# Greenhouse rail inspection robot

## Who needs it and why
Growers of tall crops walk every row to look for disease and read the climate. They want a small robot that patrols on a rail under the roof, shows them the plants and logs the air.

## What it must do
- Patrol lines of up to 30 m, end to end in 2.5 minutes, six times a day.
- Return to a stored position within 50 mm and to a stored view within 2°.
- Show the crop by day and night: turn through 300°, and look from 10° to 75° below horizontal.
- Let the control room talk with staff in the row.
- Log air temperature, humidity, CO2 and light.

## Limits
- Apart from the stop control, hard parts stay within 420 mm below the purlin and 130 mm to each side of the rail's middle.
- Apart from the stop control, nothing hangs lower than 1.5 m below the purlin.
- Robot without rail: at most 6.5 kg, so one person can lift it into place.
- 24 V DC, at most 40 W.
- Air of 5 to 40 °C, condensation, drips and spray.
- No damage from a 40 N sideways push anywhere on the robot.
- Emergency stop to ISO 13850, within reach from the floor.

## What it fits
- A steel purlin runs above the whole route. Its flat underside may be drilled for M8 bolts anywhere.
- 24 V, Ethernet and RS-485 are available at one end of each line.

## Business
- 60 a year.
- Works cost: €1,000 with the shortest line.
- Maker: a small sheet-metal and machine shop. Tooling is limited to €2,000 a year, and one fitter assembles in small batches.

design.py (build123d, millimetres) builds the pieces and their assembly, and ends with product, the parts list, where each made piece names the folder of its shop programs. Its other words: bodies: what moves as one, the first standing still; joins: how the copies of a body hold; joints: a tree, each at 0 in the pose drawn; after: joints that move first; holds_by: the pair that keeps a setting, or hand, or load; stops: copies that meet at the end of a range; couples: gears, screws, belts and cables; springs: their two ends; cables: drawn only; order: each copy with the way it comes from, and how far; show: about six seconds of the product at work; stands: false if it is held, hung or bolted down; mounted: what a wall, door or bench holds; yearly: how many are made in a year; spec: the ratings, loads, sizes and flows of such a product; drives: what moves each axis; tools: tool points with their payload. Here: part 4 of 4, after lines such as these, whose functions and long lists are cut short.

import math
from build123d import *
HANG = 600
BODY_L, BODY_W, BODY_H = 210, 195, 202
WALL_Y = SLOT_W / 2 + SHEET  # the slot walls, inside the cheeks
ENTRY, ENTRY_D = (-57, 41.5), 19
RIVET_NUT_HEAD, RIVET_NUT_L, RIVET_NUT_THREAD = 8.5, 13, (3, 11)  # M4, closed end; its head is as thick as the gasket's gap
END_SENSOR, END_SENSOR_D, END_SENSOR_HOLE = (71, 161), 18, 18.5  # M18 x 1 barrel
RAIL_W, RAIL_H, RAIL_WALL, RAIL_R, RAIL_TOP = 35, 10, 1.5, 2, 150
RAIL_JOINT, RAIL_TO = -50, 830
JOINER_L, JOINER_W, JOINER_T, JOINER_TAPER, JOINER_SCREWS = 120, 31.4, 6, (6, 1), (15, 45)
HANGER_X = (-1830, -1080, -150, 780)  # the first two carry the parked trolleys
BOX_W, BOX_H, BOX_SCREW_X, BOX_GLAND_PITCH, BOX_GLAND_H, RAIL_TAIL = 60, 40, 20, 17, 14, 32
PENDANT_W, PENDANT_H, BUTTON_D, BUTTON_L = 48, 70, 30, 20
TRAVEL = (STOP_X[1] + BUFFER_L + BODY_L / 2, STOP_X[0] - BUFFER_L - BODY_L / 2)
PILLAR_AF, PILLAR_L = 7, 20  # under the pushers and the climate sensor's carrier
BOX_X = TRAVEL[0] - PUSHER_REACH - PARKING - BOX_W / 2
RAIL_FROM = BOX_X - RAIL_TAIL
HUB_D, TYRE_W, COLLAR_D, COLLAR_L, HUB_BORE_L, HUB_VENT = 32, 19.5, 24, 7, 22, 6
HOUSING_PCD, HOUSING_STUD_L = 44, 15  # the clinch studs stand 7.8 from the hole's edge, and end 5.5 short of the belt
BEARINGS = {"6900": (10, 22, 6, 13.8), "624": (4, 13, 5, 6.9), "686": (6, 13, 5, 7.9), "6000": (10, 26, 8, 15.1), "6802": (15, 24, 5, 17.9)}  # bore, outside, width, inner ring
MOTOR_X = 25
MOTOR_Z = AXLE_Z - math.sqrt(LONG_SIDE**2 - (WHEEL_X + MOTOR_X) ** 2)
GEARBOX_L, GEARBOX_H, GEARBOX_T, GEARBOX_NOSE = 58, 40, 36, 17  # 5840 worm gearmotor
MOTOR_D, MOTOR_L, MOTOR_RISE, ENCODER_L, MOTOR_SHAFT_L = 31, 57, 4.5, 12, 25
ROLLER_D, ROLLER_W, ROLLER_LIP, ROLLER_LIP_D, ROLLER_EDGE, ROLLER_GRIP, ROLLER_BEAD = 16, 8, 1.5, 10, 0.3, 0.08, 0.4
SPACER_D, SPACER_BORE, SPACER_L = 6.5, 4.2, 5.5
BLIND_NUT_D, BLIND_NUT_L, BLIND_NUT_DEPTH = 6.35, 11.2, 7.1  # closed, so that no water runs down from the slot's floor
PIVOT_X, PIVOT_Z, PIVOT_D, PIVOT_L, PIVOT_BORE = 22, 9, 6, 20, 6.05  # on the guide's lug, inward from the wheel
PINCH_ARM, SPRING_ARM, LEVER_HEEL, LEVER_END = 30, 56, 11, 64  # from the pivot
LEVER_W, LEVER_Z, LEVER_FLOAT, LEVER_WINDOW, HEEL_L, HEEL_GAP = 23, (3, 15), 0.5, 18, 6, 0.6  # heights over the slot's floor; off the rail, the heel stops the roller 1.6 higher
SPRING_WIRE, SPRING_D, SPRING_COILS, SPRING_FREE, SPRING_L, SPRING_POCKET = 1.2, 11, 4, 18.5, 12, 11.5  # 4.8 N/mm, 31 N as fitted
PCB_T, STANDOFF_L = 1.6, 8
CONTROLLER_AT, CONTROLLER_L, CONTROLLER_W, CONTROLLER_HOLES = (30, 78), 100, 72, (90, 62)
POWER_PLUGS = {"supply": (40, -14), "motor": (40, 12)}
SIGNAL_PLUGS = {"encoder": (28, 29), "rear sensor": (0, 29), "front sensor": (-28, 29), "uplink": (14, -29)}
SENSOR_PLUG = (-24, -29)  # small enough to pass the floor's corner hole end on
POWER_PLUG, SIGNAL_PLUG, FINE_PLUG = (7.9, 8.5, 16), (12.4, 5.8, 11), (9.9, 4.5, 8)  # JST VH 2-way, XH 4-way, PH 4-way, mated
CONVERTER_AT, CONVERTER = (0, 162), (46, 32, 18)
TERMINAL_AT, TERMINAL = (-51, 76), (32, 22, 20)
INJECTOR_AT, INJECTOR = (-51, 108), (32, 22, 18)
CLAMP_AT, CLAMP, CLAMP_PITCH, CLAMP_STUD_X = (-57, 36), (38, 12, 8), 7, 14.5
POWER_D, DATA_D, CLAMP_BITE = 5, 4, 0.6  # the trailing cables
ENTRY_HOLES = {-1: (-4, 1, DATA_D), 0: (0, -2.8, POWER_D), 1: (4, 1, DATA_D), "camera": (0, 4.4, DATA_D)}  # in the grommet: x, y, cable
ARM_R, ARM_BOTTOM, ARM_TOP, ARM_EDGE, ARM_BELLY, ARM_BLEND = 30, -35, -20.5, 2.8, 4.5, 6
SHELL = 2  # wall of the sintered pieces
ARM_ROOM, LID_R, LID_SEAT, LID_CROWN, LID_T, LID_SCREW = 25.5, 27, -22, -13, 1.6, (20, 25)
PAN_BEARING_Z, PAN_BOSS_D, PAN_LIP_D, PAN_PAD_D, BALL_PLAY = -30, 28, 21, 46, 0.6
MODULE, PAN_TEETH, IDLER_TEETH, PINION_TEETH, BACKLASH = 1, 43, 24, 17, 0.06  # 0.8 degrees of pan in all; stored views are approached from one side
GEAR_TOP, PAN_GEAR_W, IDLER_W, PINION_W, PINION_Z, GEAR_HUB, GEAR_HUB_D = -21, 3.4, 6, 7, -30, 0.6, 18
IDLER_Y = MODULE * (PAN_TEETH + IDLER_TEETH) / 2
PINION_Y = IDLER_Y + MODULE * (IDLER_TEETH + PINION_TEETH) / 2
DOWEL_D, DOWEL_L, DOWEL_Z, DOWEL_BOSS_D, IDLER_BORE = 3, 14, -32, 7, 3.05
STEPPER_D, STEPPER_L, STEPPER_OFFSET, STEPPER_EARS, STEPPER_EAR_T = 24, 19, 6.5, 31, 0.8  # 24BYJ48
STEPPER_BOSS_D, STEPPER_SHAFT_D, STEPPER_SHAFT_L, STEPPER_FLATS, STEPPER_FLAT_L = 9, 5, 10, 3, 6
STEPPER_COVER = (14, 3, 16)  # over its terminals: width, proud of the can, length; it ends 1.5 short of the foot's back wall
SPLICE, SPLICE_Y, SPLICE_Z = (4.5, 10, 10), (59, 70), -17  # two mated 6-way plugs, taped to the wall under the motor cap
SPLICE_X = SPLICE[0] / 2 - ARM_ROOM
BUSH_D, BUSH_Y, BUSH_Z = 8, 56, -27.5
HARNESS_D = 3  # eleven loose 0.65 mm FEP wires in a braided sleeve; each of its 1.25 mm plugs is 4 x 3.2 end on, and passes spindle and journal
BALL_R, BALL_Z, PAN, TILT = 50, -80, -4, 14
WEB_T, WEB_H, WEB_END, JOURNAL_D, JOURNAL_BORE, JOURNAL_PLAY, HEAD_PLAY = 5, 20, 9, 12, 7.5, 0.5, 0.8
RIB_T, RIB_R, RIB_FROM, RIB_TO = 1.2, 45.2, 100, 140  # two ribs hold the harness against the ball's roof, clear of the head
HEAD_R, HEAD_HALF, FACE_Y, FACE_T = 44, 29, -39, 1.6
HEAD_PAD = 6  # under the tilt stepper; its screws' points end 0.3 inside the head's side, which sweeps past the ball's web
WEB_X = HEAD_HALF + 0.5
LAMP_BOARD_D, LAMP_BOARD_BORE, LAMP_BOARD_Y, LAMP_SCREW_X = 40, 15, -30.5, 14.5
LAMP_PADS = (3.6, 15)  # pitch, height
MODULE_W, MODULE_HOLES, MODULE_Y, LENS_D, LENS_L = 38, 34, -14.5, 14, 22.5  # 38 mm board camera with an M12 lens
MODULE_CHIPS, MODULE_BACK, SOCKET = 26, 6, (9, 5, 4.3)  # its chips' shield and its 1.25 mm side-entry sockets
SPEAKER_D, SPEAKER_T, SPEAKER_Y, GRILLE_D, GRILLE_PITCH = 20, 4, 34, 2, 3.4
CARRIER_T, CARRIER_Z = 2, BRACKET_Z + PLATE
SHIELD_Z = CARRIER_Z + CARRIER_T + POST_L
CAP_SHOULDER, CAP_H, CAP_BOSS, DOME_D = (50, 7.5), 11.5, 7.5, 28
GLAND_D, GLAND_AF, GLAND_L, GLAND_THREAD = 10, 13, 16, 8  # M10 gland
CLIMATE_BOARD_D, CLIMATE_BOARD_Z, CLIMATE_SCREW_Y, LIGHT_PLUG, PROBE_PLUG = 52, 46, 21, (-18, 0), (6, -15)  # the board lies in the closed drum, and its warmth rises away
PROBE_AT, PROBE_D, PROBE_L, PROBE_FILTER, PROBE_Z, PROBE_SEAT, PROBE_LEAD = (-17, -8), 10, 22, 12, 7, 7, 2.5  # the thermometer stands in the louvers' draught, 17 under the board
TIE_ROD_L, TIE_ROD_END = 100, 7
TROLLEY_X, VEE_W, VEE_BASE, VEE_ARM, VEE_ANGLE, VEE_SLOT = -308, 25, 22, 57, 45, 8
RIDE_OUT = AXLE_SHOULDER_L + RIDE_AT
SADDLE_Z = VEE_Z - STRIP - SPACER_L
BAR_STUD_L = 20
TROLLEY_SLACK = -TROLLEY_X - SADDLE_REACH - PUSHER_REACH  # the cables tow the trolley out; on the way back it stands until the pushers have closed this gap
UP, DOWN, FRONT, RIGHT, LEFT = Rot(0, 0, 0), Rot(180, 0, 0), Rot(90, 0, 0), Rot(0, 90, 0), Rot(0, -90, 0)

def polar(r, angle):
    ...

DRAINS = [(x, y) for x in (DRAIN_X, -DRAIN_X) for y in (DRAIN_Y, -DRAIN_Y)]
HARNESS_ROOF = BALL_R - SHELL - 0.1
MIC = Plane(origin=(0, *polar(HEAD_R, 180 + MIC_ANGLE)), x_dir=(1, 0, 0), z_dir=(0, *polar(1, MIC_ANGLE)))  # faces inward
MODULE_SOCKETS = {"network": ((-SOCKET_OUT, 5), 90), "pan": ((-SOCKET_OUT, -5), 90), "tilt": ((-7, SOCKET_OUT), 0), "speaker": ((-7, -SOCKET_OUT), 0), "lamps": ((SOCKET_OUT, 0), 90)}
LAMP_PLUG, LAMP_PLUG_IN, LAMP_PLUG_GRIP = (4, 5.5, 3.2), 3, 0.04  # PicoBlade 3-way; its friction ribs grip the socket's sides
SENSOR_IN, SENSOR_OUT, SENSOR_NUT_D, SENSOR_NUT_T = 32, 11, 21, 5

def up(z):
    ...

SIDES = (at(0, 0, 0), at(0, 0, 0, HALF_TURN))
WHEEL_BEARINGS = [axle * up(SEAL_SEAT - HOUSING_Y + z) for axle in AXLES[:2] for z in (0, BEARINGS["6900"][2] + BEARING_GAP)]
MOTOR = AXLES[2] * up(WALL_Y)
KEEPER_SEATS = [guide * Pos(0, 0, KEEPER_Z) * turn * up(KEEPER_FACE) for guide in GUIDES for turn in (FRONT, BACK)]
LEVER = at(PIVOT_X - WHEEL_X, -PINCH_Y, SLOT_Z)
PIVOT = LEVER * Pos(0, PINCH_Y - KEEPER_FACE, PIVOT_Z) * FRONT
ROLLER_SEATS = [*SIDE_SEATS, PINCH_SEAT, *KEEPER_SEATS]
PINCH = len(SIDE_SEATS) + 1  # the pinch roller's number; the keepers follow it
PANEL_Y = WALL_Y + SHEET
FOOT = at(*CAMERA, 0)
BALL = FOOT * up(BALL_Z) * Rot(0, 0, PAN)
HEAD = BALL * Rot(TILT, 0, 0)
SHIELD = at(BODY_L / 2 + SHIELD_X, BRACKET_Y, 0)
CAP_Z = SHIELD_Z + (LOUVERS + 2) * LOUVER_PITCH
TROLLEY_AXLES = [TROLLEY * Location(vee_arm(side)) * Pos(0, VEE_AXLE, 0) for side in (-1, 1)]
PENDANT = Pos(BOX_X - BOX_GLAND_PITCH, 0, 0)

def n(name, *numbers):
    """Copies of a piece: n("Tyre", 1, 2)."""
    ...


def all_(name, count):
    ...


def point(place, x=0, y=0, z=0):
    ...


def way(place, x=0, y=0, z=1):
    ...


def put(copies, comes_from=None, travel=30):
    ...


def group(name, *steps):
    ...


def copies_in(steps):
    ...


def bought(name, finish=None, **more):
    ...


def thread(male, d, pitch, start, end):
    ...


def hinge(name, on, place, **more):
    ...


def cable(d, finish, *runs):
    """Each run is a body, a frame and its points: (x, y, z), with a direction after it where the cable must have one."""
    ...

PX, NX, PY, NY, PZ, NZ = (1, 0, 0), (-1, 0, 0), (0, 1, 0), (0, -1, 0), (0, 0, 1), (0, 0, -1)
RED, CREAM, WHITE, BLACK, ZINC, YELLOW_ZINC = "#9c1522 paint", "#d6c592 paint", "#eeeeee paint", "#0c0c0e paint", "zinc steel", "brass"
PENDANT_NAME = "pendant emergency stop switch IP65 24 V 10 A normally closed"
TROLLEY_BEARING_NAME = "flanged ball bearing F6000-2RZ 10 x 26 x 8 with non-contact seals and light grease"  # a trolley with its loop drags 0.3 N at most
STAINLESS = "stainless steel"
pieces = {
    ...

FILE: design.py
    "Power plug": bought("JST VH 2-way socket and plug 10 A", "white plastic", material="PA6", grams=1.5),
    "Signal plug": bought("JST XH 4-way socket and plug 3 A", "white plastic", material="PA6", grams=1),
    "Climate plug": bought("JST XH 4-way socket and plug 3 A", "white plastic", material="PA6", grams=1),
    **{name: bought("JST PH 4-way socket and plug 2 A", "white plastic", material="PA6", grams=0.5) for name in ("Light plug", "Probe plug", "Sensor plug")},
    "Entry grommet": bought("slit four-cable rubber grommet for a 19 mm hole", "black rubber", material="rubber EPDM", grams=2),
    "Corner grommet": bought("slit rubber grommet for a 10 mm hole", "black rubber", material="rubber EPDM", grams=0.3),
    "Lead bush": bought("slit strain relief bush for a 4 mm lead in an 8 mm hole", "white rubber", material="rubber EPDM", grams=0.4),
    "Drain screen": bought("self-adhesive mesh screen 19 mm", "black plastic", material="PA6", grams=0.1),
    "Guide nut": bought("blind self-clinching nut M4", ZINC, material="steel", grams=2, threads=[thread(False, 4, 0.7, (0, 0, -0.9), (0, 0, BLIND_NUT_DEPTH))]),
    "Cover nut": bought("closed-end flat-head rivet nut M4", ZINC, material="steel", grams=2, threads=[thread(False, 4, 0.7, *((0, 0, -z) for z in RIVET_NUT_THREAD))]),
    "Blanking plug": bought("blind rubber grommet for a 10 mm hole", "black rubber", material="rubber EPDM", grams=0.5),
    "Gland": bought("cable gland M10 x 1.5", "#d8d6cc plastic", material="PA6", grams=3, threads=[thread(True, GLAND_D, 1.5, (0, 0, 0), (0, 0, -GLAND_THREAD))]),
    **{name: bought("hexagon pillar M4 x 20", "stainless steel", material="stainless steel", grams=4.6, threads=[thread(False, 4, 0.7, (0, 0, 0), (0, 0, PILLAR_L))]) for name in ("Pillar", "Pusher pillar")},
    **{name: bought("rubber buffer 15 x 20 with M4 stud", "black rubber", material="rubber", grams=7, threads=[thread(True, 4, 0.7, (0, 0, 0), (0, 0, -10))]) for name in ("Buffer", "Pusher")},
    "Junction box": bought("junction box IP65 with 24 V 10 A terminals, an RJ45 coupler and seven cable glands", "grey plastic", material="PC", grams=110, threads=[thread(False, 6, 1, (x, 0, 0), (x, 0, -12)) for x in (-BOX_SCREW_X, BOX_SCREW_X)]),
    "Rail plug": bought("ribbed tube plug 35 x 10", "black plastic", material="LDPE", grams=2),
    "Stop pendant": bought(PENDANT_NAME, "#e8c21a plastic", material="ABS", grams=85),
    "Stop button": bought(PENDANT_NAME, "red plastic", material="ABS", grams=10),
    "Trolley bearing inner": bought(TROLLEY_BEARING_NAME, "steel", material="steel", grams=6),
    "Trolley bearing outer": bought(TROLLEY_BEARING_NAME, "steel", material="steel", grams=15),
    **{f"Keeper bearing {ring}": bought("ball bearing 686-2RS 6 x 13 x 5", "steel", material="steel", grams=grams) for ring, grams in (("inner", 0.8), ("outer", 2.2))},
    # The ball bearings have two rubber seals.
    **{f"{name} bearing {ring}": bought(f"BEARING {size}") for name, size in (("Wheel", 6900), ("Roller", 624), ("Pan", 6802)) for ring in ("inner", "outer")},

    # Set screws, cap screws, tie rods and plain nuts go in with medium thread locker. Bearing housings, end sensors, the pushers' pillars and the screws through the shell and the head get a smear of silicone.
    **{name: bought(standard, *finish) for standard, names, *finish in (
        ("ISO4017 M6x20", ["Box screw"]), ("ISO4017 M6x25", ["Stop bolt"]), ("ISO4017 M8x16", ["Wall bolt", "Carrier bolt"]),
        ("ISO4762 M4x10", ["Motor screw"]), ("ISO4762 M4x16", ["Guide screw"], STAINLESS), ("ISO4762 M4x20", ["Roller screw"], STAINLESS), ("ISO4762 M4x30", ["Pinch screw"], STAINLESS), ("ISO4017 M6x50", ["Keeper screw"], STAINLESS),
        ("ISO7380 M4x8", ["Joiner screw"], STAINLESS), ("ISO4026 M4x5", ["Wheel set screw", "Pulley set screw"], STAINLESS),
        ("ISO7045 M3x8", ["Controller screw", "Foot screw"], YELLOW_ZINC), ("ISO7045 M3x35", ["Foot bolt", "Carrier screw"], YELLOW_ZINC),
        ("ISO7045 M4x8", ["Pillar screw"]), ("ISO7045 M4x12", ["Cover screw"]), ("ISO7045 M4x40", ["Saddle bolt"]),
        ("TAPPING 2.2x6.5", ["Lid screw", "Pan stepper screw", "Tilt stepper screw", "Ball screw", "Module screw", "Spreader screw", "Lamp screw", "Climate screw"]), ("TAPPING 2.2x9.5", ["Head screw"]),
        ("ISO10511 M3", ["Unit nut", "Clamp nut"]), ("ISO4032 M3", ["Foot nut", "Carrier screw nut"], YELLOW_ZINC), ("ISO4032 M4", ["Bracket stud nut"], YELLOW_ZINC),
        ("ISO10511 M4", ["Buffer nut", "Housing nut", "Pinch nut", "Plate nut", "Tie nut", "Saddle nut"]), ("ISO7040 M6", ["Stop nut", "Axle nut", "Bar nut", "Keeper nut"]), ("ISO4032 M8", ["Wall nut", "Carrier nut"]), ("ISO4035 M10", ["Gland nut"]),
        ("ISO7089 M4", ["Cover washer", "Motor washer"]), ("ISO7089 M6", ["Axle washer", "Stop washer"]), ("ISO7089 M8", ["Carrier washer"]),
        ("STANDOFF M3x8", ["Standoff"]), ("INSERT M3x4", ["Foot insert"]), ("INSERT M4x8", ["Cap insert"]),
        ("STUD M3x8", ["Unit stud"]), ("STUD M3x15", ["Clamp stud"]), ("STUD M4x10", ["Plate stud", "Bracket stud", "Pusher stud"]), (f"STUD M4x{HOUSING_STUD_L}", ["Housing stud"]), (f"STUD M6x{BAR_STUD_L}", ["Bar stud"], "blackened steel"),
        (f"ROD M4x{TIE_ROD_L}", ["Tie rod"]), (f"ISO2338 {DOWEL_D}x{DOWEL_L}", ["Idler pin"]), ("DIN6799 8", ["Axle clip"], STAINLESS)) for name in names},
}


def bearing(name, k):
    return n(f"{name} bearing inner", k) + n(f"{name} bearing outer", k)


def roller_ring(k):
    """The outer ring in roller k."""
    return n("Roller bearing outer", k) if k <= PINCH else n("Keeper bearing outer", k - PINCH)


def roller_steps(k, fastener):
    out = way(ROLLER_SEATS[k - 1])
    built = group(f"roller {k}", put(n("Roller", k)), put(bearing("Roller", k), [-v for v in out]))
    return [put(n("Roller spacer", k), out), built, put([f"@roller {k}"], out), put(fastener, out, 40)]


def keeper_steps(k, fastener):
    out, roller = way(KEEPER_SEATS[k - 1]), PINCH + k
    built = group(f"roller {roller}", put(n("Roller", roller)), put(bearing("Keeper", k), [-v for v in out]))
    return [put(n("Keeper spacer", 2 * k - 1), out), built, put([f"@roller {roller}"], out), put(n("Keeper spacer", 2 * k), out), put(fastener, out, 60)]


def guide_steps(g):
    return [put(n("Guide block", g)), *roller_steps(2 * g - 1, n("Roller screw", 2 * g - 1)), *roller_steps(2 * g, n("Roller screw", 2 * g)),
            *keeper_steps(2 * g - 1, n("Keeper screw", g)), *keeper_steps(2 * g, n("Keeper nut", g))]


lever_steps = [
    put(n("Pinch lever")), group(f"roller {PINCH}", put(n("Roller", PINCH)), put(bearing("Roller", PINCH), PY), put(n("Roller spacer", PINCH), PY), put(n("Roller spacer", PINCH + 1), NY)),
    put([f"@roller {PINCH}"], PZ), put(n("Pinch screw"), NY, 40), put(n("Pinch nut"), PY)]
pinch_steps = [group("pinch lever", *lever_steps), put(["@pinch lever"], NY), put(n("Pivot screw"), NY, 40), put(n("Pinch spring"), NZ)]


def wheel_steps(k):
    return [
        group(f"spindle {k}", put(n("Bearing housing", k)), put(n("Shaft seal", k), NY, 40), put(bearing("Wheel", 2 * k - 1), NY), put(n("Bearing sleeve", k), NY), put(bearing("Wheel", 2 * k), NY), put(n("Bore circlip", k), NY),
              put(n("Wheel shaft", k), PY, 60), put(n("Clip spacer", k), NY), put(n("Shaft circlip", k), NY)),
        put([f"@spindle {k}"], NY, 120), put(n("Housing nut", 3 * k - 2, 3 * k - 1, 3 * k), NY, 70),
        group(f"wheel {k}", put(n("Wheel hub", k)), put(n("Tyre", k), PY)),
        {"put": [f"@wheel {k}"], "path": [[0, HUB_BORE_L + 1, 0], [0, 0, 70]]}, put(n("Wheel set screw", k), PZ, 40)]


def trolley_wheel_steps(k):
    inward = way(TROLLEY_AXLES[k - 1])
    outward = [-v for v in inward]
    return [group(f"trolley wheel {k}", put(n("Trolley axle", k)), put(bearing("Trolley", k), inward), put(n("Axle clip", k), way(TROLLEY_AXLES[k - 1], *NX), 20)),
            {"put": [f"@trolley wheel {k}"], "path": [[14 * v for v in inward], [50, 0, 0]]}, put(n("Axle washer", k), outward), put(n("Axle nut", k), outward)]


AHEAD, BEHIND = way(HEAD, *NY), way(HEAD, *PY)
head_steps = [
    put(n("Head")), put(n("Lens glass") + all_("White lamp lens", 2) + all_("Infrared lamp lens", 2), AHEAD),
    {"put": n("Membrane"), "path": [way(HEAD * Location(MIC), 0, 0, 9), way(HEAD, 0, 50, 0)]}, {"put": n("Journal grommet"), "path": [way(HEAD, 12, 0, 0), way(HEAD, 0, 30, 0)]},
    put(n("Lamp board"), BEHIND, 60), put(all_("Lamp screw", 2), BEHIND, 60),
    group("module", put(n("Camera module")), put(n("Lamp plug"), way(HEAD, *PX), 10)), put(["@module"], BEHIND, 60), put(all_("Module screw", 4), BEHIND, 40),
    put(n("Heat pad"), BEHIND), put(n("Heat spreader"), BEHIND), put(all_("Spreader screw", 2), BEHIND, 50),
    {"put": n("Tilt stepper") + n("Tilt stepper shaft"), "path": [way(HEAD, -STEPPER_SHAFT_L - 1, 0, 0), way(HEAD, 0, 40, 0)]}, put(all_("Tilt stepper screw", 2), way(HEAD, *NX), 70),
    put(all_("Head plug", 2), way(HEAD, *NX), 15), put(all_("Flap pad", 2), BEHIND), group("head back", put(n("Head back")), put(n("Speaker"), AHEAD, 40), put(n("Head gasket"), AHEAD)), put(["@head back"], BEHIND), put(all_("Head screw", 2), BEHIND)]
ball_steps = [put(n("Ball")), group("head", *head_steps), put(["@head"], way(BALL, *PY), 80), put(n("Ball back"), way(BALL, *PY), 50), put(all_("Ball screw", 4), way(BALL, *PY))]
camera_steps = [
    put(n("Camera foot")), put(all_("Foot insert", 2), NZ, 40), put(bearing("Pan", 1), PZ, 40), put(n("Lead bush"), NX, 15),
    group("pan drive", put(n("Pan stepper") + n("Pan stepper shaft")), put(n("Pan pinion"), NZ)), put(["@pan drive"], PZ, 40), put(all_("Pan stepper screw", 2), PZ),
    {"put": n("Idler gear"), "path": [[0, -5, 0], [0, 0, 3], [0, -6, 0], [0, 0, 30]]}, put(n("Idler pin"), PZ, 40),
    group("ball", *ball_steps), put(["@ball"], NZ), put(n("Pan gear"), PZ), put(n("Spindle circlip"), PZ), put(all_("Harness connector", 2), PZ), put(n("Motor cap"), PZ),
    {"put": n("Arm lid"), "path": [[0, 0, 4], [0, -10, 0], [0, 0, 30]]}, put(all_("Lid screw", 2), PZ)]
shield_steps = [
    put(n("Shield cap")), put(n("Light sensor"), PZ), put(all_("Cap insert", 3), NZ), put(all_("Tie rod", 3), NZ), put(n("Louver drum"), NZ, 110), *(put(n("Louver", k), NZ, 100) for k in (3, 2, 1)),
    group("shield base", put(n("Shield base")), put(n("Gland"), NZ), put(n("Gland nut"), PZ), put(n("Probe"), PZ),
          group("climate board", put(n("Climate board")), put(n("Climate plug") + n("Probe plug") + n("Gas sensor"), NZ), put(n("Light plug"), PZ)), put(["@climate board"], PZ), put(all_("Climate screw", 2), PZ)),
    put(["@shield base"], NZ, 90), put(all_("Post", 3), NZ, 60),
    group("carrier", put(n("Carrier")), put(all_("Pillar screw", 4), PZ), put(all_("Pillar", 4), NZ), put(n("Sensor bracket"), NZ, 50), put(n("Carrier bolt") + all_("Carrier screw", 2), PZ, 50),
          put(n("Carrier washer") + all_("Carrier screw nut", 2), NZ, 40), put(n("Carrier nut"), NZ)),
    put(["@carrier"], NZ, 60), put(all_("Tie nut", 3), NZ)]
panel_steps = [
    put(n("Board plate")), put(all_("Standoff", 4) + all_("Unit stud", 6) + all_("Clamp stud", 2), NY),
    group("controller", put(n("Controller board")), put(all_("Power plug", 2) + all_("Signal plug", 4) + n("Sensor plug"), PY)), put(["@controller"], PY), put(all_("Controller screw", 4), PY),
    put(n("Converter") + n("Fused terminal") + n("Power injector") + n("Cable clamp"), PY), put(all_("Unit nut", 6) + all_("Clamp nut", 2), PY)]
carriage_steps = [
    put(n("Tub")), group("rear wall", put(n("Rear wall")), put(all_("Pusher stud", 2), PX)), put(["@rear wall"], NX),
    group("channel", put(n("Slot channel")), put(all_("Housing stud", 6), PY), put(all_("Plate stud", 4), NY), put(all_("Guide nut", 4), NZ)), put(["@channel"], PZ, 100),
    put(n("Cover nut", 1, 2, 3), NY), put(n("Cover nut", 4, 5, 6), PY), put(n("Cover nut", 7, 8, 9, 10), PZ), put(n("Bracket stud"), NX),
    *(step for g, more in ((1, []), (2, pinch_steps)) for step in (
        group(f"guide {g}", *guide_steps(g), *more), put([f"@guide {g}"], PZ, 90), put(n("Guide screw", 2 * g - 1, 2 * g), PZ, 90))),
    group("drive", put(n("Drive plate")), put(n("Gearmotor") + n("Gearmotor shaft"), PY, 40), put(all_("Motor washer", 4), NY), put(all_("Motor screw", 4), NY),
          put(n("Pulley", 3), NY), put(n("Pulley set screw", 3), PZ, 140)), put(["@drive"], NY, 110),
    *wheel_steps(1), *wheel_steps(2),
    put(all_("Pulley", 2), NY, 60), put(all_("Pulley set screw", 2), PZ, 60),
    {"put": n("Belt"), "in_place": "wound"},  # slipped over the pulleys with the motor slid up, then tensioned
    group("camera", *camera_steps), put(["@camera"], NZ), put(all_("Foot bolt", 2) + all_("Foot screw", 2), PZ, 240), put(all_("Foot nut", 2), NZ, 40),
    put(n("Entry grommet") + n("Blanking plug") + n("Corner grommet"), NZ, 15),
    *({"put": n("Drain screen", k), "path": [[0, 0, 25], [-x / 4, 0, 0], [0, y / 2, 0]]} for k, (x, y) in enumerate(DRAINS[1:], 1)),
    group("climate sensor", *shield_steps), put(["@climate sensor"], PX), put(n("Wall bolt") + n("Bracket stud nut"), PX, 20),
    *({"put": n(name), "path": [[-30, 0, 0], [0, 0, 20], [0, 110, 0]]} for name in ("Backing plate", "Wall nut")),
    group("panel", *panel_steps), put(["@panel"], PY, 80), put(all_("Plate nut", 4), PY, 70),
    *(step for k, out, inward in ((1, PX, NX), (2, NX, PX)) for step in (
        put(n("End sensor", k) + n("End sensor window", k), out, 40), put(n("End sensor nut", 2 * k - 1), out), put(n("End sensor nut", 2 * k), inward, 35))),
    *(step for k, out in ((1, NY), (2, PY)) for step in (
        put(n("Cover gasket", k), out), group(f"cover {k}", put(n("Cover", k)), put(n("Top gasket", k), NZ, 210)), put([f"@cover {k}"], PZ, 210))),
    *(put(n(name, *copies), out) for copies, out in (((1, 2, 3), NY), ((4, 5, 6), PY), ((7, 8, 9, 10), PZ)) for name in ("Cover washer", "Cover screw")),
    put(all_("Pusher pillar", 2), NX), put(all_("Pusher", 2), NX)]
trolley_steps = [
    put(n("Clamp bar")), put(n("Bar stud"), NZ), put(n("Clamp pad"), NZ), put(all_("Saddle bolt", 2), PZ, 50), put(all_("Saddle spacer", 2), NZ, 50), put(n("Saddle"), NZ, 50), put(all_("Saddle nut", 2), NZ, 40),
    put(n("Trolley frame"), PZ), put(n("Bar nut"), PZ), *trolley_wheel_steps(1), *trolley_wheel_steps(2)]
order = [
    put(n("Rail")), put(n("Hanger", 1, 2, 3), PZ), put(n("Rail joiner"), PX, JOINER_L), put(n("Joiner screw", 1, 2), NZ),
    group("end length", put(n("End rail")), put(n("Hanger", 4), PZ)), put(["@end length"], PX, JOINER_L), put(n("Joiner screw", 3, 4), NZ),
    group("trolley", *trolley_steps), put(["@trolley"], NX, TROLLEY_X - RAIL_FROM + 40),
    group("carriage", *carriage_steps), put(["@carriage"], PX, RAIL_TO + BODY_L),
    *(step for k, out, inward in ((1, PX, NX), (2, NX, PX)) for step in (
        group(f"stop {k}", put(n("End stop", k)), put(n("Buffer", 2 * k - 1, 2 * k), inward), put(n("Buffer nut", 2 * k - 1, 2 * k), out)), put([f"@stop {k}"], PZ))),
    put(all_("Crush sleeve", 6), NZ), put(all_("Stop washer", 4), NZ), put(all_("Stop bolt", 4), NZ), put(all_("Stop nut", 4), PZ), put(n("Junction box"), NZ), put(all_("Box screw", 2), PZ),
    put(n("Rail plug", 1), PX), put(n("Rail plug", 2), NX), put(n("Stop pendant") + n("Stop button"), NY, 80)]

# A body that rides on another takes its copies out of it.
riders = {
    **{name: n("Wheel shaft", k) + n("Wheel hub", k) + n("Tyre", k) + n("Wheel set screw", k) + n("Pulley", k) + n("Pulley set screw", k) + n("Clip spacer", k) + n("Shaft circlip", k) + n("Wheel bearing inner", 2 * k - 1, 2 * k)
       for k, name in ((1, "front wheel"), (2, "rear wheel"))},
    "motor shaft": n("Gearmotor shaft") + n("Pulley", 3) + n("Pulley set screw", 3),
    **{f"roller {k}": n("Roller", k) + roller_ring(k) for k in range(1, len(ROLLER_SEATS) + 1)},
    "pinch lever": n("Pinch lever") + n("Pinch screw") + n("Pinch nut") + n("Roller spacer", PINCH, PINCH + 1) + n("Roller bearing inner", PINCH),
    **{f"trolley wheel {k}": n("Trolley bearing outer", k) for k in (1, 2)},
    "pinion": n("Pan pinion") + n("Pan stepper shaft"),
    "idler": n("Idler gear"),
    "pan": n("Ball") + n("Ball back") + all_("Ball screw", 4) + n("Tilt stepper shaft") + n("Pan gear") + n("Spindle circlip") + n("Pan bearing inner"),
    "tilt": [c for c in copies_in(head_steps) if c != "Tilt stepper shaft-1"]}
riding = {c for copies in riders.values() for c in copies}

C = SIDES[0]
PLUG_TOPS = {name: (CONTROLLER_AT[0] - x, WALL_Y + STANDOFF_L + PCB_T + size[2], CONTROLLER_AT[1] + y)
             for plugs, size in ((POWER_PLUGS, POWER_PLUG), (SIGNAL_PLUGS, SIGNAL_PLUG), ({"climate": SENSOR_PLUG}, FINE_PLUG)) for name, (x, y) in plugs.items()}
BOX_Z = RAIL_TOP - RAIL_H - BOX_H - BOX_GLAND_H
MOTOR_END = MOTOR_X + GEARBOX_NOSE - GEARBOX_L - MOTOR_L
MOTOR_SIDE = -WALL_Y + GEARBOX_T / 2 + MOTOR_D / 2 - 0.5
STEPPER_LEADS = STEPPER_OFFSET + (STEPPER_D + STEPPER_COVER[1]) / 2  # from the shaft
PALE = "#b9b7ac plastic"
LAMP_LEAD = [(-8, -23.5, 13), (-13, -22.5, 4), (-12.5, -22, -8), (-3, -21.5, -13), (9, -21, -13), (19, -20, -9), (24, -16, -3.5)]  # round the lens
LIGHT_LEAD = [(21, 192, 7), *((25, angle, 6) for angle in range(225, 451, 45)), (15, 80, 5), (5, 75, 3)]  # radius, angle, height over the cap's rim
FESTOON = [(8, -130, 0), (55, -380, 4), (170, -535, 6), (350, -578, 6), (560, -535, 10), (780, -390, 16), (1000, -215, 24)]  # the loop from the junction box: run, height, and how far its three cables fan out


def into(plug):
    return *PLUG_TOPS[plug], *NY


def socket(name):
    """Where a lead enters that socket of the camera module, and its heading."""
    (x, z), turn = MODULE_SOCKETS[name]
    out = Vector(x, 0, 0).normalized() if turn else Vector(0, 0, z).normalized()
    return *(Vector(x, MODULE_Y + PCB_T + SOCKET[2] / 2, z) + out * SOCKET[1] / 2), *-out


def through_grommet(hole, heading):
    x, y, _ = ENTRY_HOLES[hole]
    return [(ENTRY[0] + x, ENTRY[1] + y, z * heading[2], *heading) for z in (-3, 3)]


def trailing(d, finish, k, loop, lead, lane, inside):
    """From the junction box, in a loop to the trolley, in a second to the grommet, and up through the clamp."""
    y, clamp = k * BOX_GLAND_PITCH, (CLAMP_AT[0] + lane * CLAMP_PITCH, PANEL_Y + d / 2)
    return cable(d, finish, ("rail", C, [(BOX_X, y, BOX_Z, *NZ), *((BOX_X + x, y, z - fan * k) for x, z, fan in FESTOON)]),
                 ("trolley", C, [*((x, y, z) for x, z in loop), (TROLLEY_X, y, SADDLE_Z + d / 2, *PX), lead[0]]),
                 ("carriage", C, [*lead[1:], *through_grommet(lane, PZ), (*clamp, CLAMP_AT[1] - CLAMP[1] / 2, *PZ), (*clamp, CLAMP_AT[1] + CLAMP[1] / 2, *PZ), *inside]))


# Supply rails
#   24 V, 4.2 A: from the greenhouse's 100 W supply to the junction box and through the stop pendant; black trailing cable; 3.15 A slow fuse in the terminal block.
#   12 V, 3 A: converter, from the terminal block; by the injector, with its 1 A fuse, and the camera lead to the camera module.
#   5 V, 0.5 A: regulator on the controller, for its logic, the encoder and the end sensors. The camera module makes its own 5 V for the steppers.
# Loads and inputs
#   Travel motor: DRV8871 bridge on the controller, limited to 1.25 A; motor cable. The worm is its brake. Hall encoder: encoder cable.
#   End sensors: normally closed, each gates its own direction of the bridge; sensor cables. The stop button opens the 24 V, and so all three drives.
#   Pan and tilt steppers, lamp board and speaker: outputs of the camera module; head harness and their own leads.
#   Climate board: 24 V and RS-485 from the controller; black sensor cable, which is threaded through the gland before its plug is made up. Light sensor, probe and CO2 sensor: I2C from the climate board.
#   Pale trailing cables: RS-485 to the controller, and Ethernet to the injector.
cables = [
    cable(POWER_D, "black rubber", ("rail", PENDANT, [(0, 0, HANG + BOX_Z, *NZ), (0, 0, PENDANT_H + BOX_GLAND_H, *NZ)])),  # on site it reaches down to hand height
    trailing(POWER_D, "black rubber", -1, [(-722, -65), (-594, -2), (-473, 55), (-361, 97)],
             [(-243, -10, 78), (-197, 0, 47), (-147, 15, 1), (-100, 30, -42), (-72, 36, -55), (-54, 39, -34)], 0, [(CLAMP_AT[0], PANEL_Y + 3, TERMINAL_AT[1] - TERMINAL[1] / 2, *PZ)]),
    trailing(DATA_D, PALE, 0, [(-719, -123), (-613, -85), (-517, -30), (-433, 40), (-345, 92)],
             [(-254, 4, 82), (-203, 14, 46), (-139, 29, 10), (-104, 37, -10), (-76, 42, -17)], -1, [(-65, 50, 56), (-66, 70, 66), (-66, 82, 84), (-62, 80, 102), (INJECTOR_AT[0] - 8, PANEL_Y + INJECTOR[2] + 6, INJECTOR_AT[1], *NY)]),
    trailing(DATA_D, PALE, 1, [(-735, -137), (-611, -104), (-522, -36), (-419, 26), (-343, 90)],
             [(-246, 18, 72), (-188, 24, 25), (-140, 33, -11), (-103, 38, -24), (-70, 42, -22)], 1, [(-41, 55, 59), (-22, 78, 57), (4, 80, 50), into("uplink")]),
    cable(DATA_D, PALE, ("carriage", C, [(INJECTOR_AT[0] + 8, PANEL_Y + INJECTOR[2] + 6, INJECTOR_AT[1], *PY), (-43, 86, 88), (-50, 70, 40), *through_grommet("camera", NZ), (-52, 50, -21), (-41, 64, -32)]),
          ("carriage", FOOT, [(-ARM_R - 2, BUSH_Y, BUSH_Z, *PX), (-ARM_ROOM + 2, BUSH_Y, BUSH_Z, *PX)])),
    cable(1.8, "grey plastic", ("carriage", FOOT, [(-ARM_ROOM + 2, BUSH_Y, BUSH_Z, *PX), (-20.5, BUSH_Y + 1, -23.5), (SPLICE_X, SPLICE_Y[0], SPLICE_Z, *PZ)])),  # its six cores
    cable(DATA_D, "black rubber", ("carriage", C, [(*PLUG_TOPS["climate"], *PY), (66, 79, 44), (84, 81, 20), (*DRAINS[0], 2, *NZ), (100, 77, -17), (118, 68, -32), (144, 55, -43), (170, 44, -37), (187, 39, -19)]),
          ("carriage", SHIELD, [(-1, 0, CARRIER_Z), (0, 0, SHIELD_Z - GLAND_L, *PZ), (0, 0, SHIELD_Z + CLIMATE_BOARD_Z - SIGNAL_PLUG[2], *PZ)])),
    cable(3, "red plastic", ("carriage", C, [(TERMINAL_AT[0] + 10.5, PANEL_Y + TERMINAL[2] - 2, TERMINAL_AT[1] - TERMINAL[1] / 4, *PY), (-26, 80, 67), into("supply")])),
    cable(3, "red plastic", ("carriage", C, [(TERMINAL_AT[0] + 3.5, PANEL_Y + TERMINAL[2] - 2, TERMINAL_AT[1] - TERMINAL[1] / 4, *PY), (-40, 76, 86), (-22, 70, 118), (-10, PANEL_Y + 8, CONVERTER_AT[1] - CONVERTER[1] / 2, *PZ)])),
    cable(3, "yellow plastic", ("carriage", C, [(-18, PANEL_Y + 10, CONVERTER_AT[1] - CONVERTER[1] / 2, *NZ), (INJECTOR_AT[0] + 12, PANEL_Y + 10, INJECTOR_AT[1] + INJECTOR[1] / 2, *NZ)])),
    cable(4, "red plastic", ("carriage", C, [(MOTOR_END - 6, MOTOR_SIDE, MOTOR_Z + 8, *PY), (-87, 30, 88), (-87, 50, 90), (-68, 82, 92), (-30, 86, 92), into("motor")])),
    cable(3, "grey plastic", ("carriage", C, [(MOTOR_END - 6, MOTOR_SIDE, MOTOR_Z + 1, *PY), (-93, 30, 82), (-93, 52, 96), (-70, 78, 122), (-20, 82, 116), into("encoder")])),
    cable(3.5, "black rubber", ("carriage", C, [(BODY_L / 2 - SENSOR_IN, *END_SENSOR, *NX), (56, 74, 146), (57, 78, 122), into("front sensor")])),
    cable(3.5, "black rubber", ("carriage", C, [(SENSOR_IN - BODY_L / 2, *END_SENSOR, *PX), (-20, 76, 152), (24, 78, 124), into("rear sensor")])),
    # The light sensor's lead is 150 mm long. It is plugged in while the board is still below the louvers, and then lies in a turn under the cap.
    cable(1.5, "grey plastic", ("carriage", SHIELD, [(*LIGHT_PLUG, SHIELD_Z + CLIMATE_BOARD_Z + PCB_T + FINE_PLUG[2], *PZ), *((*polar(r, angle), CAP_Z + z) for r, angle, z in LIGHT_LEAD), (0, 0, CAP_Z + CAP_H - 2 * SHELL, *PZ)])),
    cable(PROBE_LEAD, "grey plastic", ("carriage", SHIELD * up(SHIELD_Z), [(*PROBE_AT, PROBE_Z, *NZ), (PROBE_AT[0] + 4, PROBE_AT[1], 4, *PX), (-7, -9.5, 6), (2, -14, 16), (*PROBE_PLUG, CLIMATE_BOARD_Z - FINE_PLUG[2], *PZ)])),
    # The harness is greased, and lies loose from its plugs through the lid's trough and the spindle: the pan twists 90 mm of it. The tilt twists the loop between the ball's ribs and the journal.
    cable(HARNESS_D, "grey plastic", ("carriage", FOOT, [(SPLICE_X, SPLICE_Y[0], SPLICE_Z + SPLICE[2], *PZ), (-19.5, 58, -3.6, *PX), (-16.5, 57, -10), (-16.5, 55.5, -19), (-16.5, 50.5, -21.6, *NY), (-13, 45, -19), (-8, 39, -17.8),
                                                         (-6.5, 16, -17.6, *NY), (-2, 7, -16.9), (2, -1, -23.5, *NZ)]),
          ("pan", BALL, [(2.2, 0, 53, *NZ), *((x, 0, z) for x, z in (polar(HARNESS_ROOF - HARNESS_D / 2, a) for a in range(RIB_FROM - 2, RIB_TO + 20, 12))), (-44.5, 0, 7), (-WEB_X - WEB_T - 2, 0, 0, *PX)]),
          ("tilt", HEAD, [(-HEAD_HALF + 3.5, 0, 0, *PX), (-22.5, -4, 2), (-23.5, -9, 4.5), socket("network")])),
    cable(1.5, "grey plastic", ("carriage", FOOT, [(SPLICE_X, SPLICE_Y[0] + 3, SPLICE_Z + SPLICE[2], *PZ), (SPLICE_X, SPLICE_Y[1], SPLICE_Z + SPLICE[2], *NZ)])),  # the harness's five cores for the pan stepper, at each end
    cable(1.5, "grey plastic", ("tilt", HEAD, [(-HEAD_HALF + 3.5, 0, 0, *PX), (-22.5, -4, -2), (-23.5, -9, -4.5), socket("pan")])),
    cable(1.5, "blue plastic", ("carriage", FOOT, [(-STEPPER_COVER[0] / 2, PINION_Y + STEPPER_LEADS, -12, *NX), (-15, 73, -16), (-19.5, 72, -23), (SPLICE_X, SPLICE_Y[1], SPLICE_Z, *PZ)])),
    cable(1.5, "blue plastic", ("tilt", HEAD, [(HEAD_HALF - HEAD_PAD - STEPPER_COVER[2], STEPPER_LEADS, 0, *NX), (-10, 12, 7), (-21, 1, 19), (-23, -7, 22.5), (-15, -11.5, 25), socket("tilt")])),
    # The lamp board comes with 85 mm of lead. It is plugged into the module outside the head, and then lies round the lens.
    *(cable(1, colour, ("tilt", HEAD, [(k * LAMP_PADS[0], LAMP_BOARD_Y, LAMP_PADS[1], *PY), *((x, y + 1.25 * k, z) for x, y, z in LAMP_LEAD), (MODULE_W / 2 - LAMP_PLUG_IN + LAMP_PLUG[0], MODULE_Y + PCB_T + SOCKET[2] / 2, 1.25 * k, *NX)]))
      for k, colour in ((-1, "white plastic"), (0, "red plastic"), (1, "black plastic"))),
    *(cable(1, colour, ("tilt", HEAD, [(x, SPEAKER_Y, -4, *NY), (x - 10, 10, -13), (x / 4 - 22, -6, -22), (-15, -11.5, x / 4 - 24), socket("speaker")])) for x, colour in ((-6, "red plastic"), (-1, "black plastic")))]

product = {
    "name": "Greenhouse rail inspection robot",
    "yearly": 60,
    "pieces": pieces,
    "stands": False,
    "mounted": all_("Hanger", len(HANGER_X)),
    "bodies": {"rail": n("Rail"), "carriage": [c for c in copies_in(carriage_steps) if c not in riding], "trolley": [c for c in copies_in(trolley_steps) if c not in riding], **riders},
    "joins": [
        *([f"Hanger-{k}", "Rail-1" if x < RAIL_JOINT else "End rail-1", "weld"] for k, x in enumerate(HANGER_X, 1)),  # MIG from both sides, right through; a 2 mm fillet stays beside the wheels, and the trolley's side is dressed flush
        ["Rear wall-1", "Tub-1", "weld"], ["Slot channel-1", "Tub-1", "weld"], ["Slot channel-1", "Rear wall-1", "weld"],  # TIG, ground flush
        *([c, host, "press"] for host, copies in (
            ("End rail-1", n("Rail plug", 1)), ("Rail-1", n("Rail plug", 2)), ("Tub-1", n("Bracket stud") + n("Entry grommet")), ("Rear wall-1", all_("Pusher stud", 2)),
            ("Slot channel-1", all_("Housing stud", 6) + all_("Plate stud", 4) + all_("Guide nut", 4)),
            ("Board plate-1", all_("Standoff", 4) + all_("Unit stud", 6) + all_("Clamp stud", 2)), ("Clamp bar-1", n("Bar stud")),
            ("Camera foot-1", all_("Foot insert", 2) + n("Idler pin") + n("Pan bearing outer") + n("Lead bush")), ("Shield cap-1", all_("Cap insert", 3)),
            ("Pan stepper shaft-1", n("Pan pinion")), ("Ball-1", n("Pan gear")), ("Camera module-1", n("Lamp plug")), ("Head-1", all_("Head plug", 2) + n("Journal grommet"))) for c in copies),
        *([c, host, "crimp"] for host, copies in (("Tub-1", n("Cover nut", 2, 3, 4, 5)), ("Rear wall-1", n("Cover nut", 1, 6)), ("Slot channel-1", n("Cover nut", 7, 8, 9, 10))) for c in copies),
        *([f"Shaft seal-{k}", f"Bearing housing-{k}", "press"] for k in (1, 2)),
        *([f"Roller-{k}", *roller_ring(k), "stake"] for k in range(1, len(ROLLER_SEATS) + 1)),
        *([f"Tyre-{k}", f"Wheel hub-{k}", "glue"] for k in (1, 2)),
        # Gaskets, screens, pads and membrane are self-adhesive, and the harness's plugs stand on foam tape. Motor cap, arm lid, probe, the tilt stepper's face and the wires in the journal's grommet lie in silicone, which peels.
        *([c, host, "glue"] for host, copies in (
            ("Tub-1", all_("Cover gasket", 2) + all_("Drain screen", 3)), ("Cover-1", n("Top gasket", 1)), ("Cover-2", n("Top gasket", 2)),
            ("Head-1", n("Lens glass") + all_("White lamp lens", 2) + all_("Infrared lamp lens", 2) + n("Membrane") + n("Tilt stepper")), ("Head back-1", n("Speaker") + n("Head gasket")), ("Camera module-1", n("Heat pad")), ("Heat spreader-1", all_("Flap pad", 2)),
            ("Camera foot-1", n("Motor cap") + n("Arm lid") + all_("Harness connector", 2)), ("Shield base-1", n("Probe")), ("Shield cap-1", n("Light sensor")), ("Clamp bar-1", n("Clamp pad"))) for c in copies),
        # Each socket is soldered and its plug pulls out; the two are drawn as one
        *([c, "Controller board-1", "solder"] for c in all_("Power plug", 2) + all_("Signal plug", 4) + n("Sensor plug")),
        *([c, "Climate board-1", "solder"] for c in n("Climate plug") + n("Light plug") + n("Probe plug") + n("Gas sensor"))],
    "joints": [
        {"name": "travel", "type": "slide", "on": "rail", "moves": "carriage", "at": point(C, 0, 0, RAIL_TOP), "axis": list(PX), "range": list(TRAVEL), "after": {"trolley": TRAVEL[0] + TROLLEY_SLACK}},
        hinge("pan", "carriage", FOOT * up(PAN_BEARING_Z), range=[-175 - PAN, 175 - PAN]),
        hinge("tilt", "pan", BALL * RIGHT, range=[4 - TILT, 84 - TILT]),
        hinge("front wheel", "carriage", WHEEL_BEARINGS[0]), hinge("rear wheel", "carriage", WHEEL_BEARINGS[2]), hinge("motor shaft", "carriage", MOTOR),
        hinge("pinch lever", "carriage", PIVOT * up(PIVOT_L / 2), range=[-math.degrees(LEVER_Z[0] / LEVER_END), 0]),
        *(hinge(f"roller {k}", "pinch lever" if k == PINCH else "carriage", seat * up(SPACER_L)) for k, seat in enumerate(ROLLER_SEATS, 1)),
        hinge("idler", "carriage", FOOT * Pos(0, IDLER_Y, GEAR_TOP)), hinge("pinion", "carriage", FOOT * Pos(0, PINION_Y, GEAR_TOP)),
        # The trolley has no drive: the cables tow it out, and the pushers bring it home. It can coast on only until its leads to the carriage are taut.
        {"name": "trolley", "type": "slide", "on": "rail", "moves": "trolley", "at": point(C, TROLLEY_X, 0, RAIL_TOP), "axis": list(PX), "range": [TRAVEL[0], TRAVEL[1] + TROLLEY_SLACK], "after": {"travel": TRAVEL[1]}, "holds_by": "load"},
        *(hinge(f"trolley wheel {k + 1}", "trolley", axle * up(RIDE_OUT)) for k, axle in enumerate(TROLLEY_AXLES))],
    "stops": [{"joint": "travel", "at": TRAVEL[1], "between": ["Tub-1", "Buffer-1"]}, {"joint": "travel", "at": TRAVEL[0], "between": ["Rear wall-1", "Buffer-3"]},
              {"joint": "pinch lever", "at": 0, "between": [f"Roller-{PINCH}", "End rail-1"]}],
    "springs": [{"copy": "Pinch spring-1", "from": ["carriage", point(LEVER, SPRING_ARM)], "to": ["pinch lever", point(LEVER, SPRING_ARM, 0, SPRING_L)]}],

    "couples": [
        {"follows": "front wheel", "drive": "travel", "friction": True, "between": ["Tyre-1", "End rail-1"]},
        {"follows": f"roller {PINCH}", "drive": "travel", "friction": True, "ratio": -360 / (math.pi * ROLLER_D), "between": [f"Roller-{PINCH}", "End rail-1"]},
        {"follows": "rear wheel", "drive": "front wheel", "between": ["Pulley-2", "Pulley-1"], "belt": "Belt-1"},
        {"follows": "motor shaft", "drive": "front wheel", "between": ["Pulley-3", "Pulley-1"], "belt": "Belt-1"},
        {"follows": "idler", "drive": "pan", "ratio": -PAN_TEETH / IDLER_TEETH, "between": ["Idler gear-1", "Pan gear-1"]},
        {"follows": "pinion", "drive": "idler", "ratio": -IDLER_TEETH / PINION_TEETH, "between": ["Pan pinion-1", "Idler gear-1"]},
        *({"follows": f"trolley wheel {k}", "drive": "trolley", "friction": True, "ratio": sense * 360 / (math.pi * BEARINGS["6000"][1]), "between": [f"Trolley bearing outer-{k}", "Rail-1"]}
          for k, sense in ((1, 1), (2, -1)))],
    "drives": [
        # The motor gives 28 N at the tyres, and under weight and pinch they grip with 44 N when wet and 64 N when dry.
        # Running and speeding up take 14 N, the pinch 2 N, and the other fourteen trolleys of the longest line 6 N.
        {"joint": "travel", "by": ["Gearmotor-1", "Gearmotor shaft-1"], "rated": 28, "peak": 40, "speed": 250, "brake": True},
        {"joint": "pan", "by": ["Pan stepper-1", "Pan stepper shaft-1"], "rated": 0.06, "peak": 0.075, "speed": 25},
        {"joint": "tilt", "by": ["Tilt stepper-1", "Tilt stepper shaft-1"], "rated": 0.03, "peak": 0.034, "speed": 25}],
    # The instruments are the whole payload, and are drawn.
    "tools": [{"on": "Lens glass-1", "at": point(HEAD, 0, FACE_Y, 0), "payload_kg": 0}],
    "cables": cables,
    "order": order,
    "show": [{"move": {"travel": 280, "trolley": 280, "pan": 35, "tilt": 35}, "seconds": 1.4}, {"light": True, "seconds": 0.3},
             {"move": {"travel": 280 - TROLLEY_SLACK, "pan": 20}, "seconds": 0.7}, {"move": {"travel": -380, "trolley": TROLLEY_SLACK - 380, "pan": -35, "tilt": 15}, "seconds": 2.3},
             {"move": {"travel": TROLLEY_SLACK - 380, "pan": -25}, "seconds": 0.7}, {"move": {"travel": 0, "trolley": 0, "pan": 0, "tilt": 0}, "seconds": 1.1}],
    "spec": {"grams": 5500 + 4000, "volts": 24, "watts": 40},
}
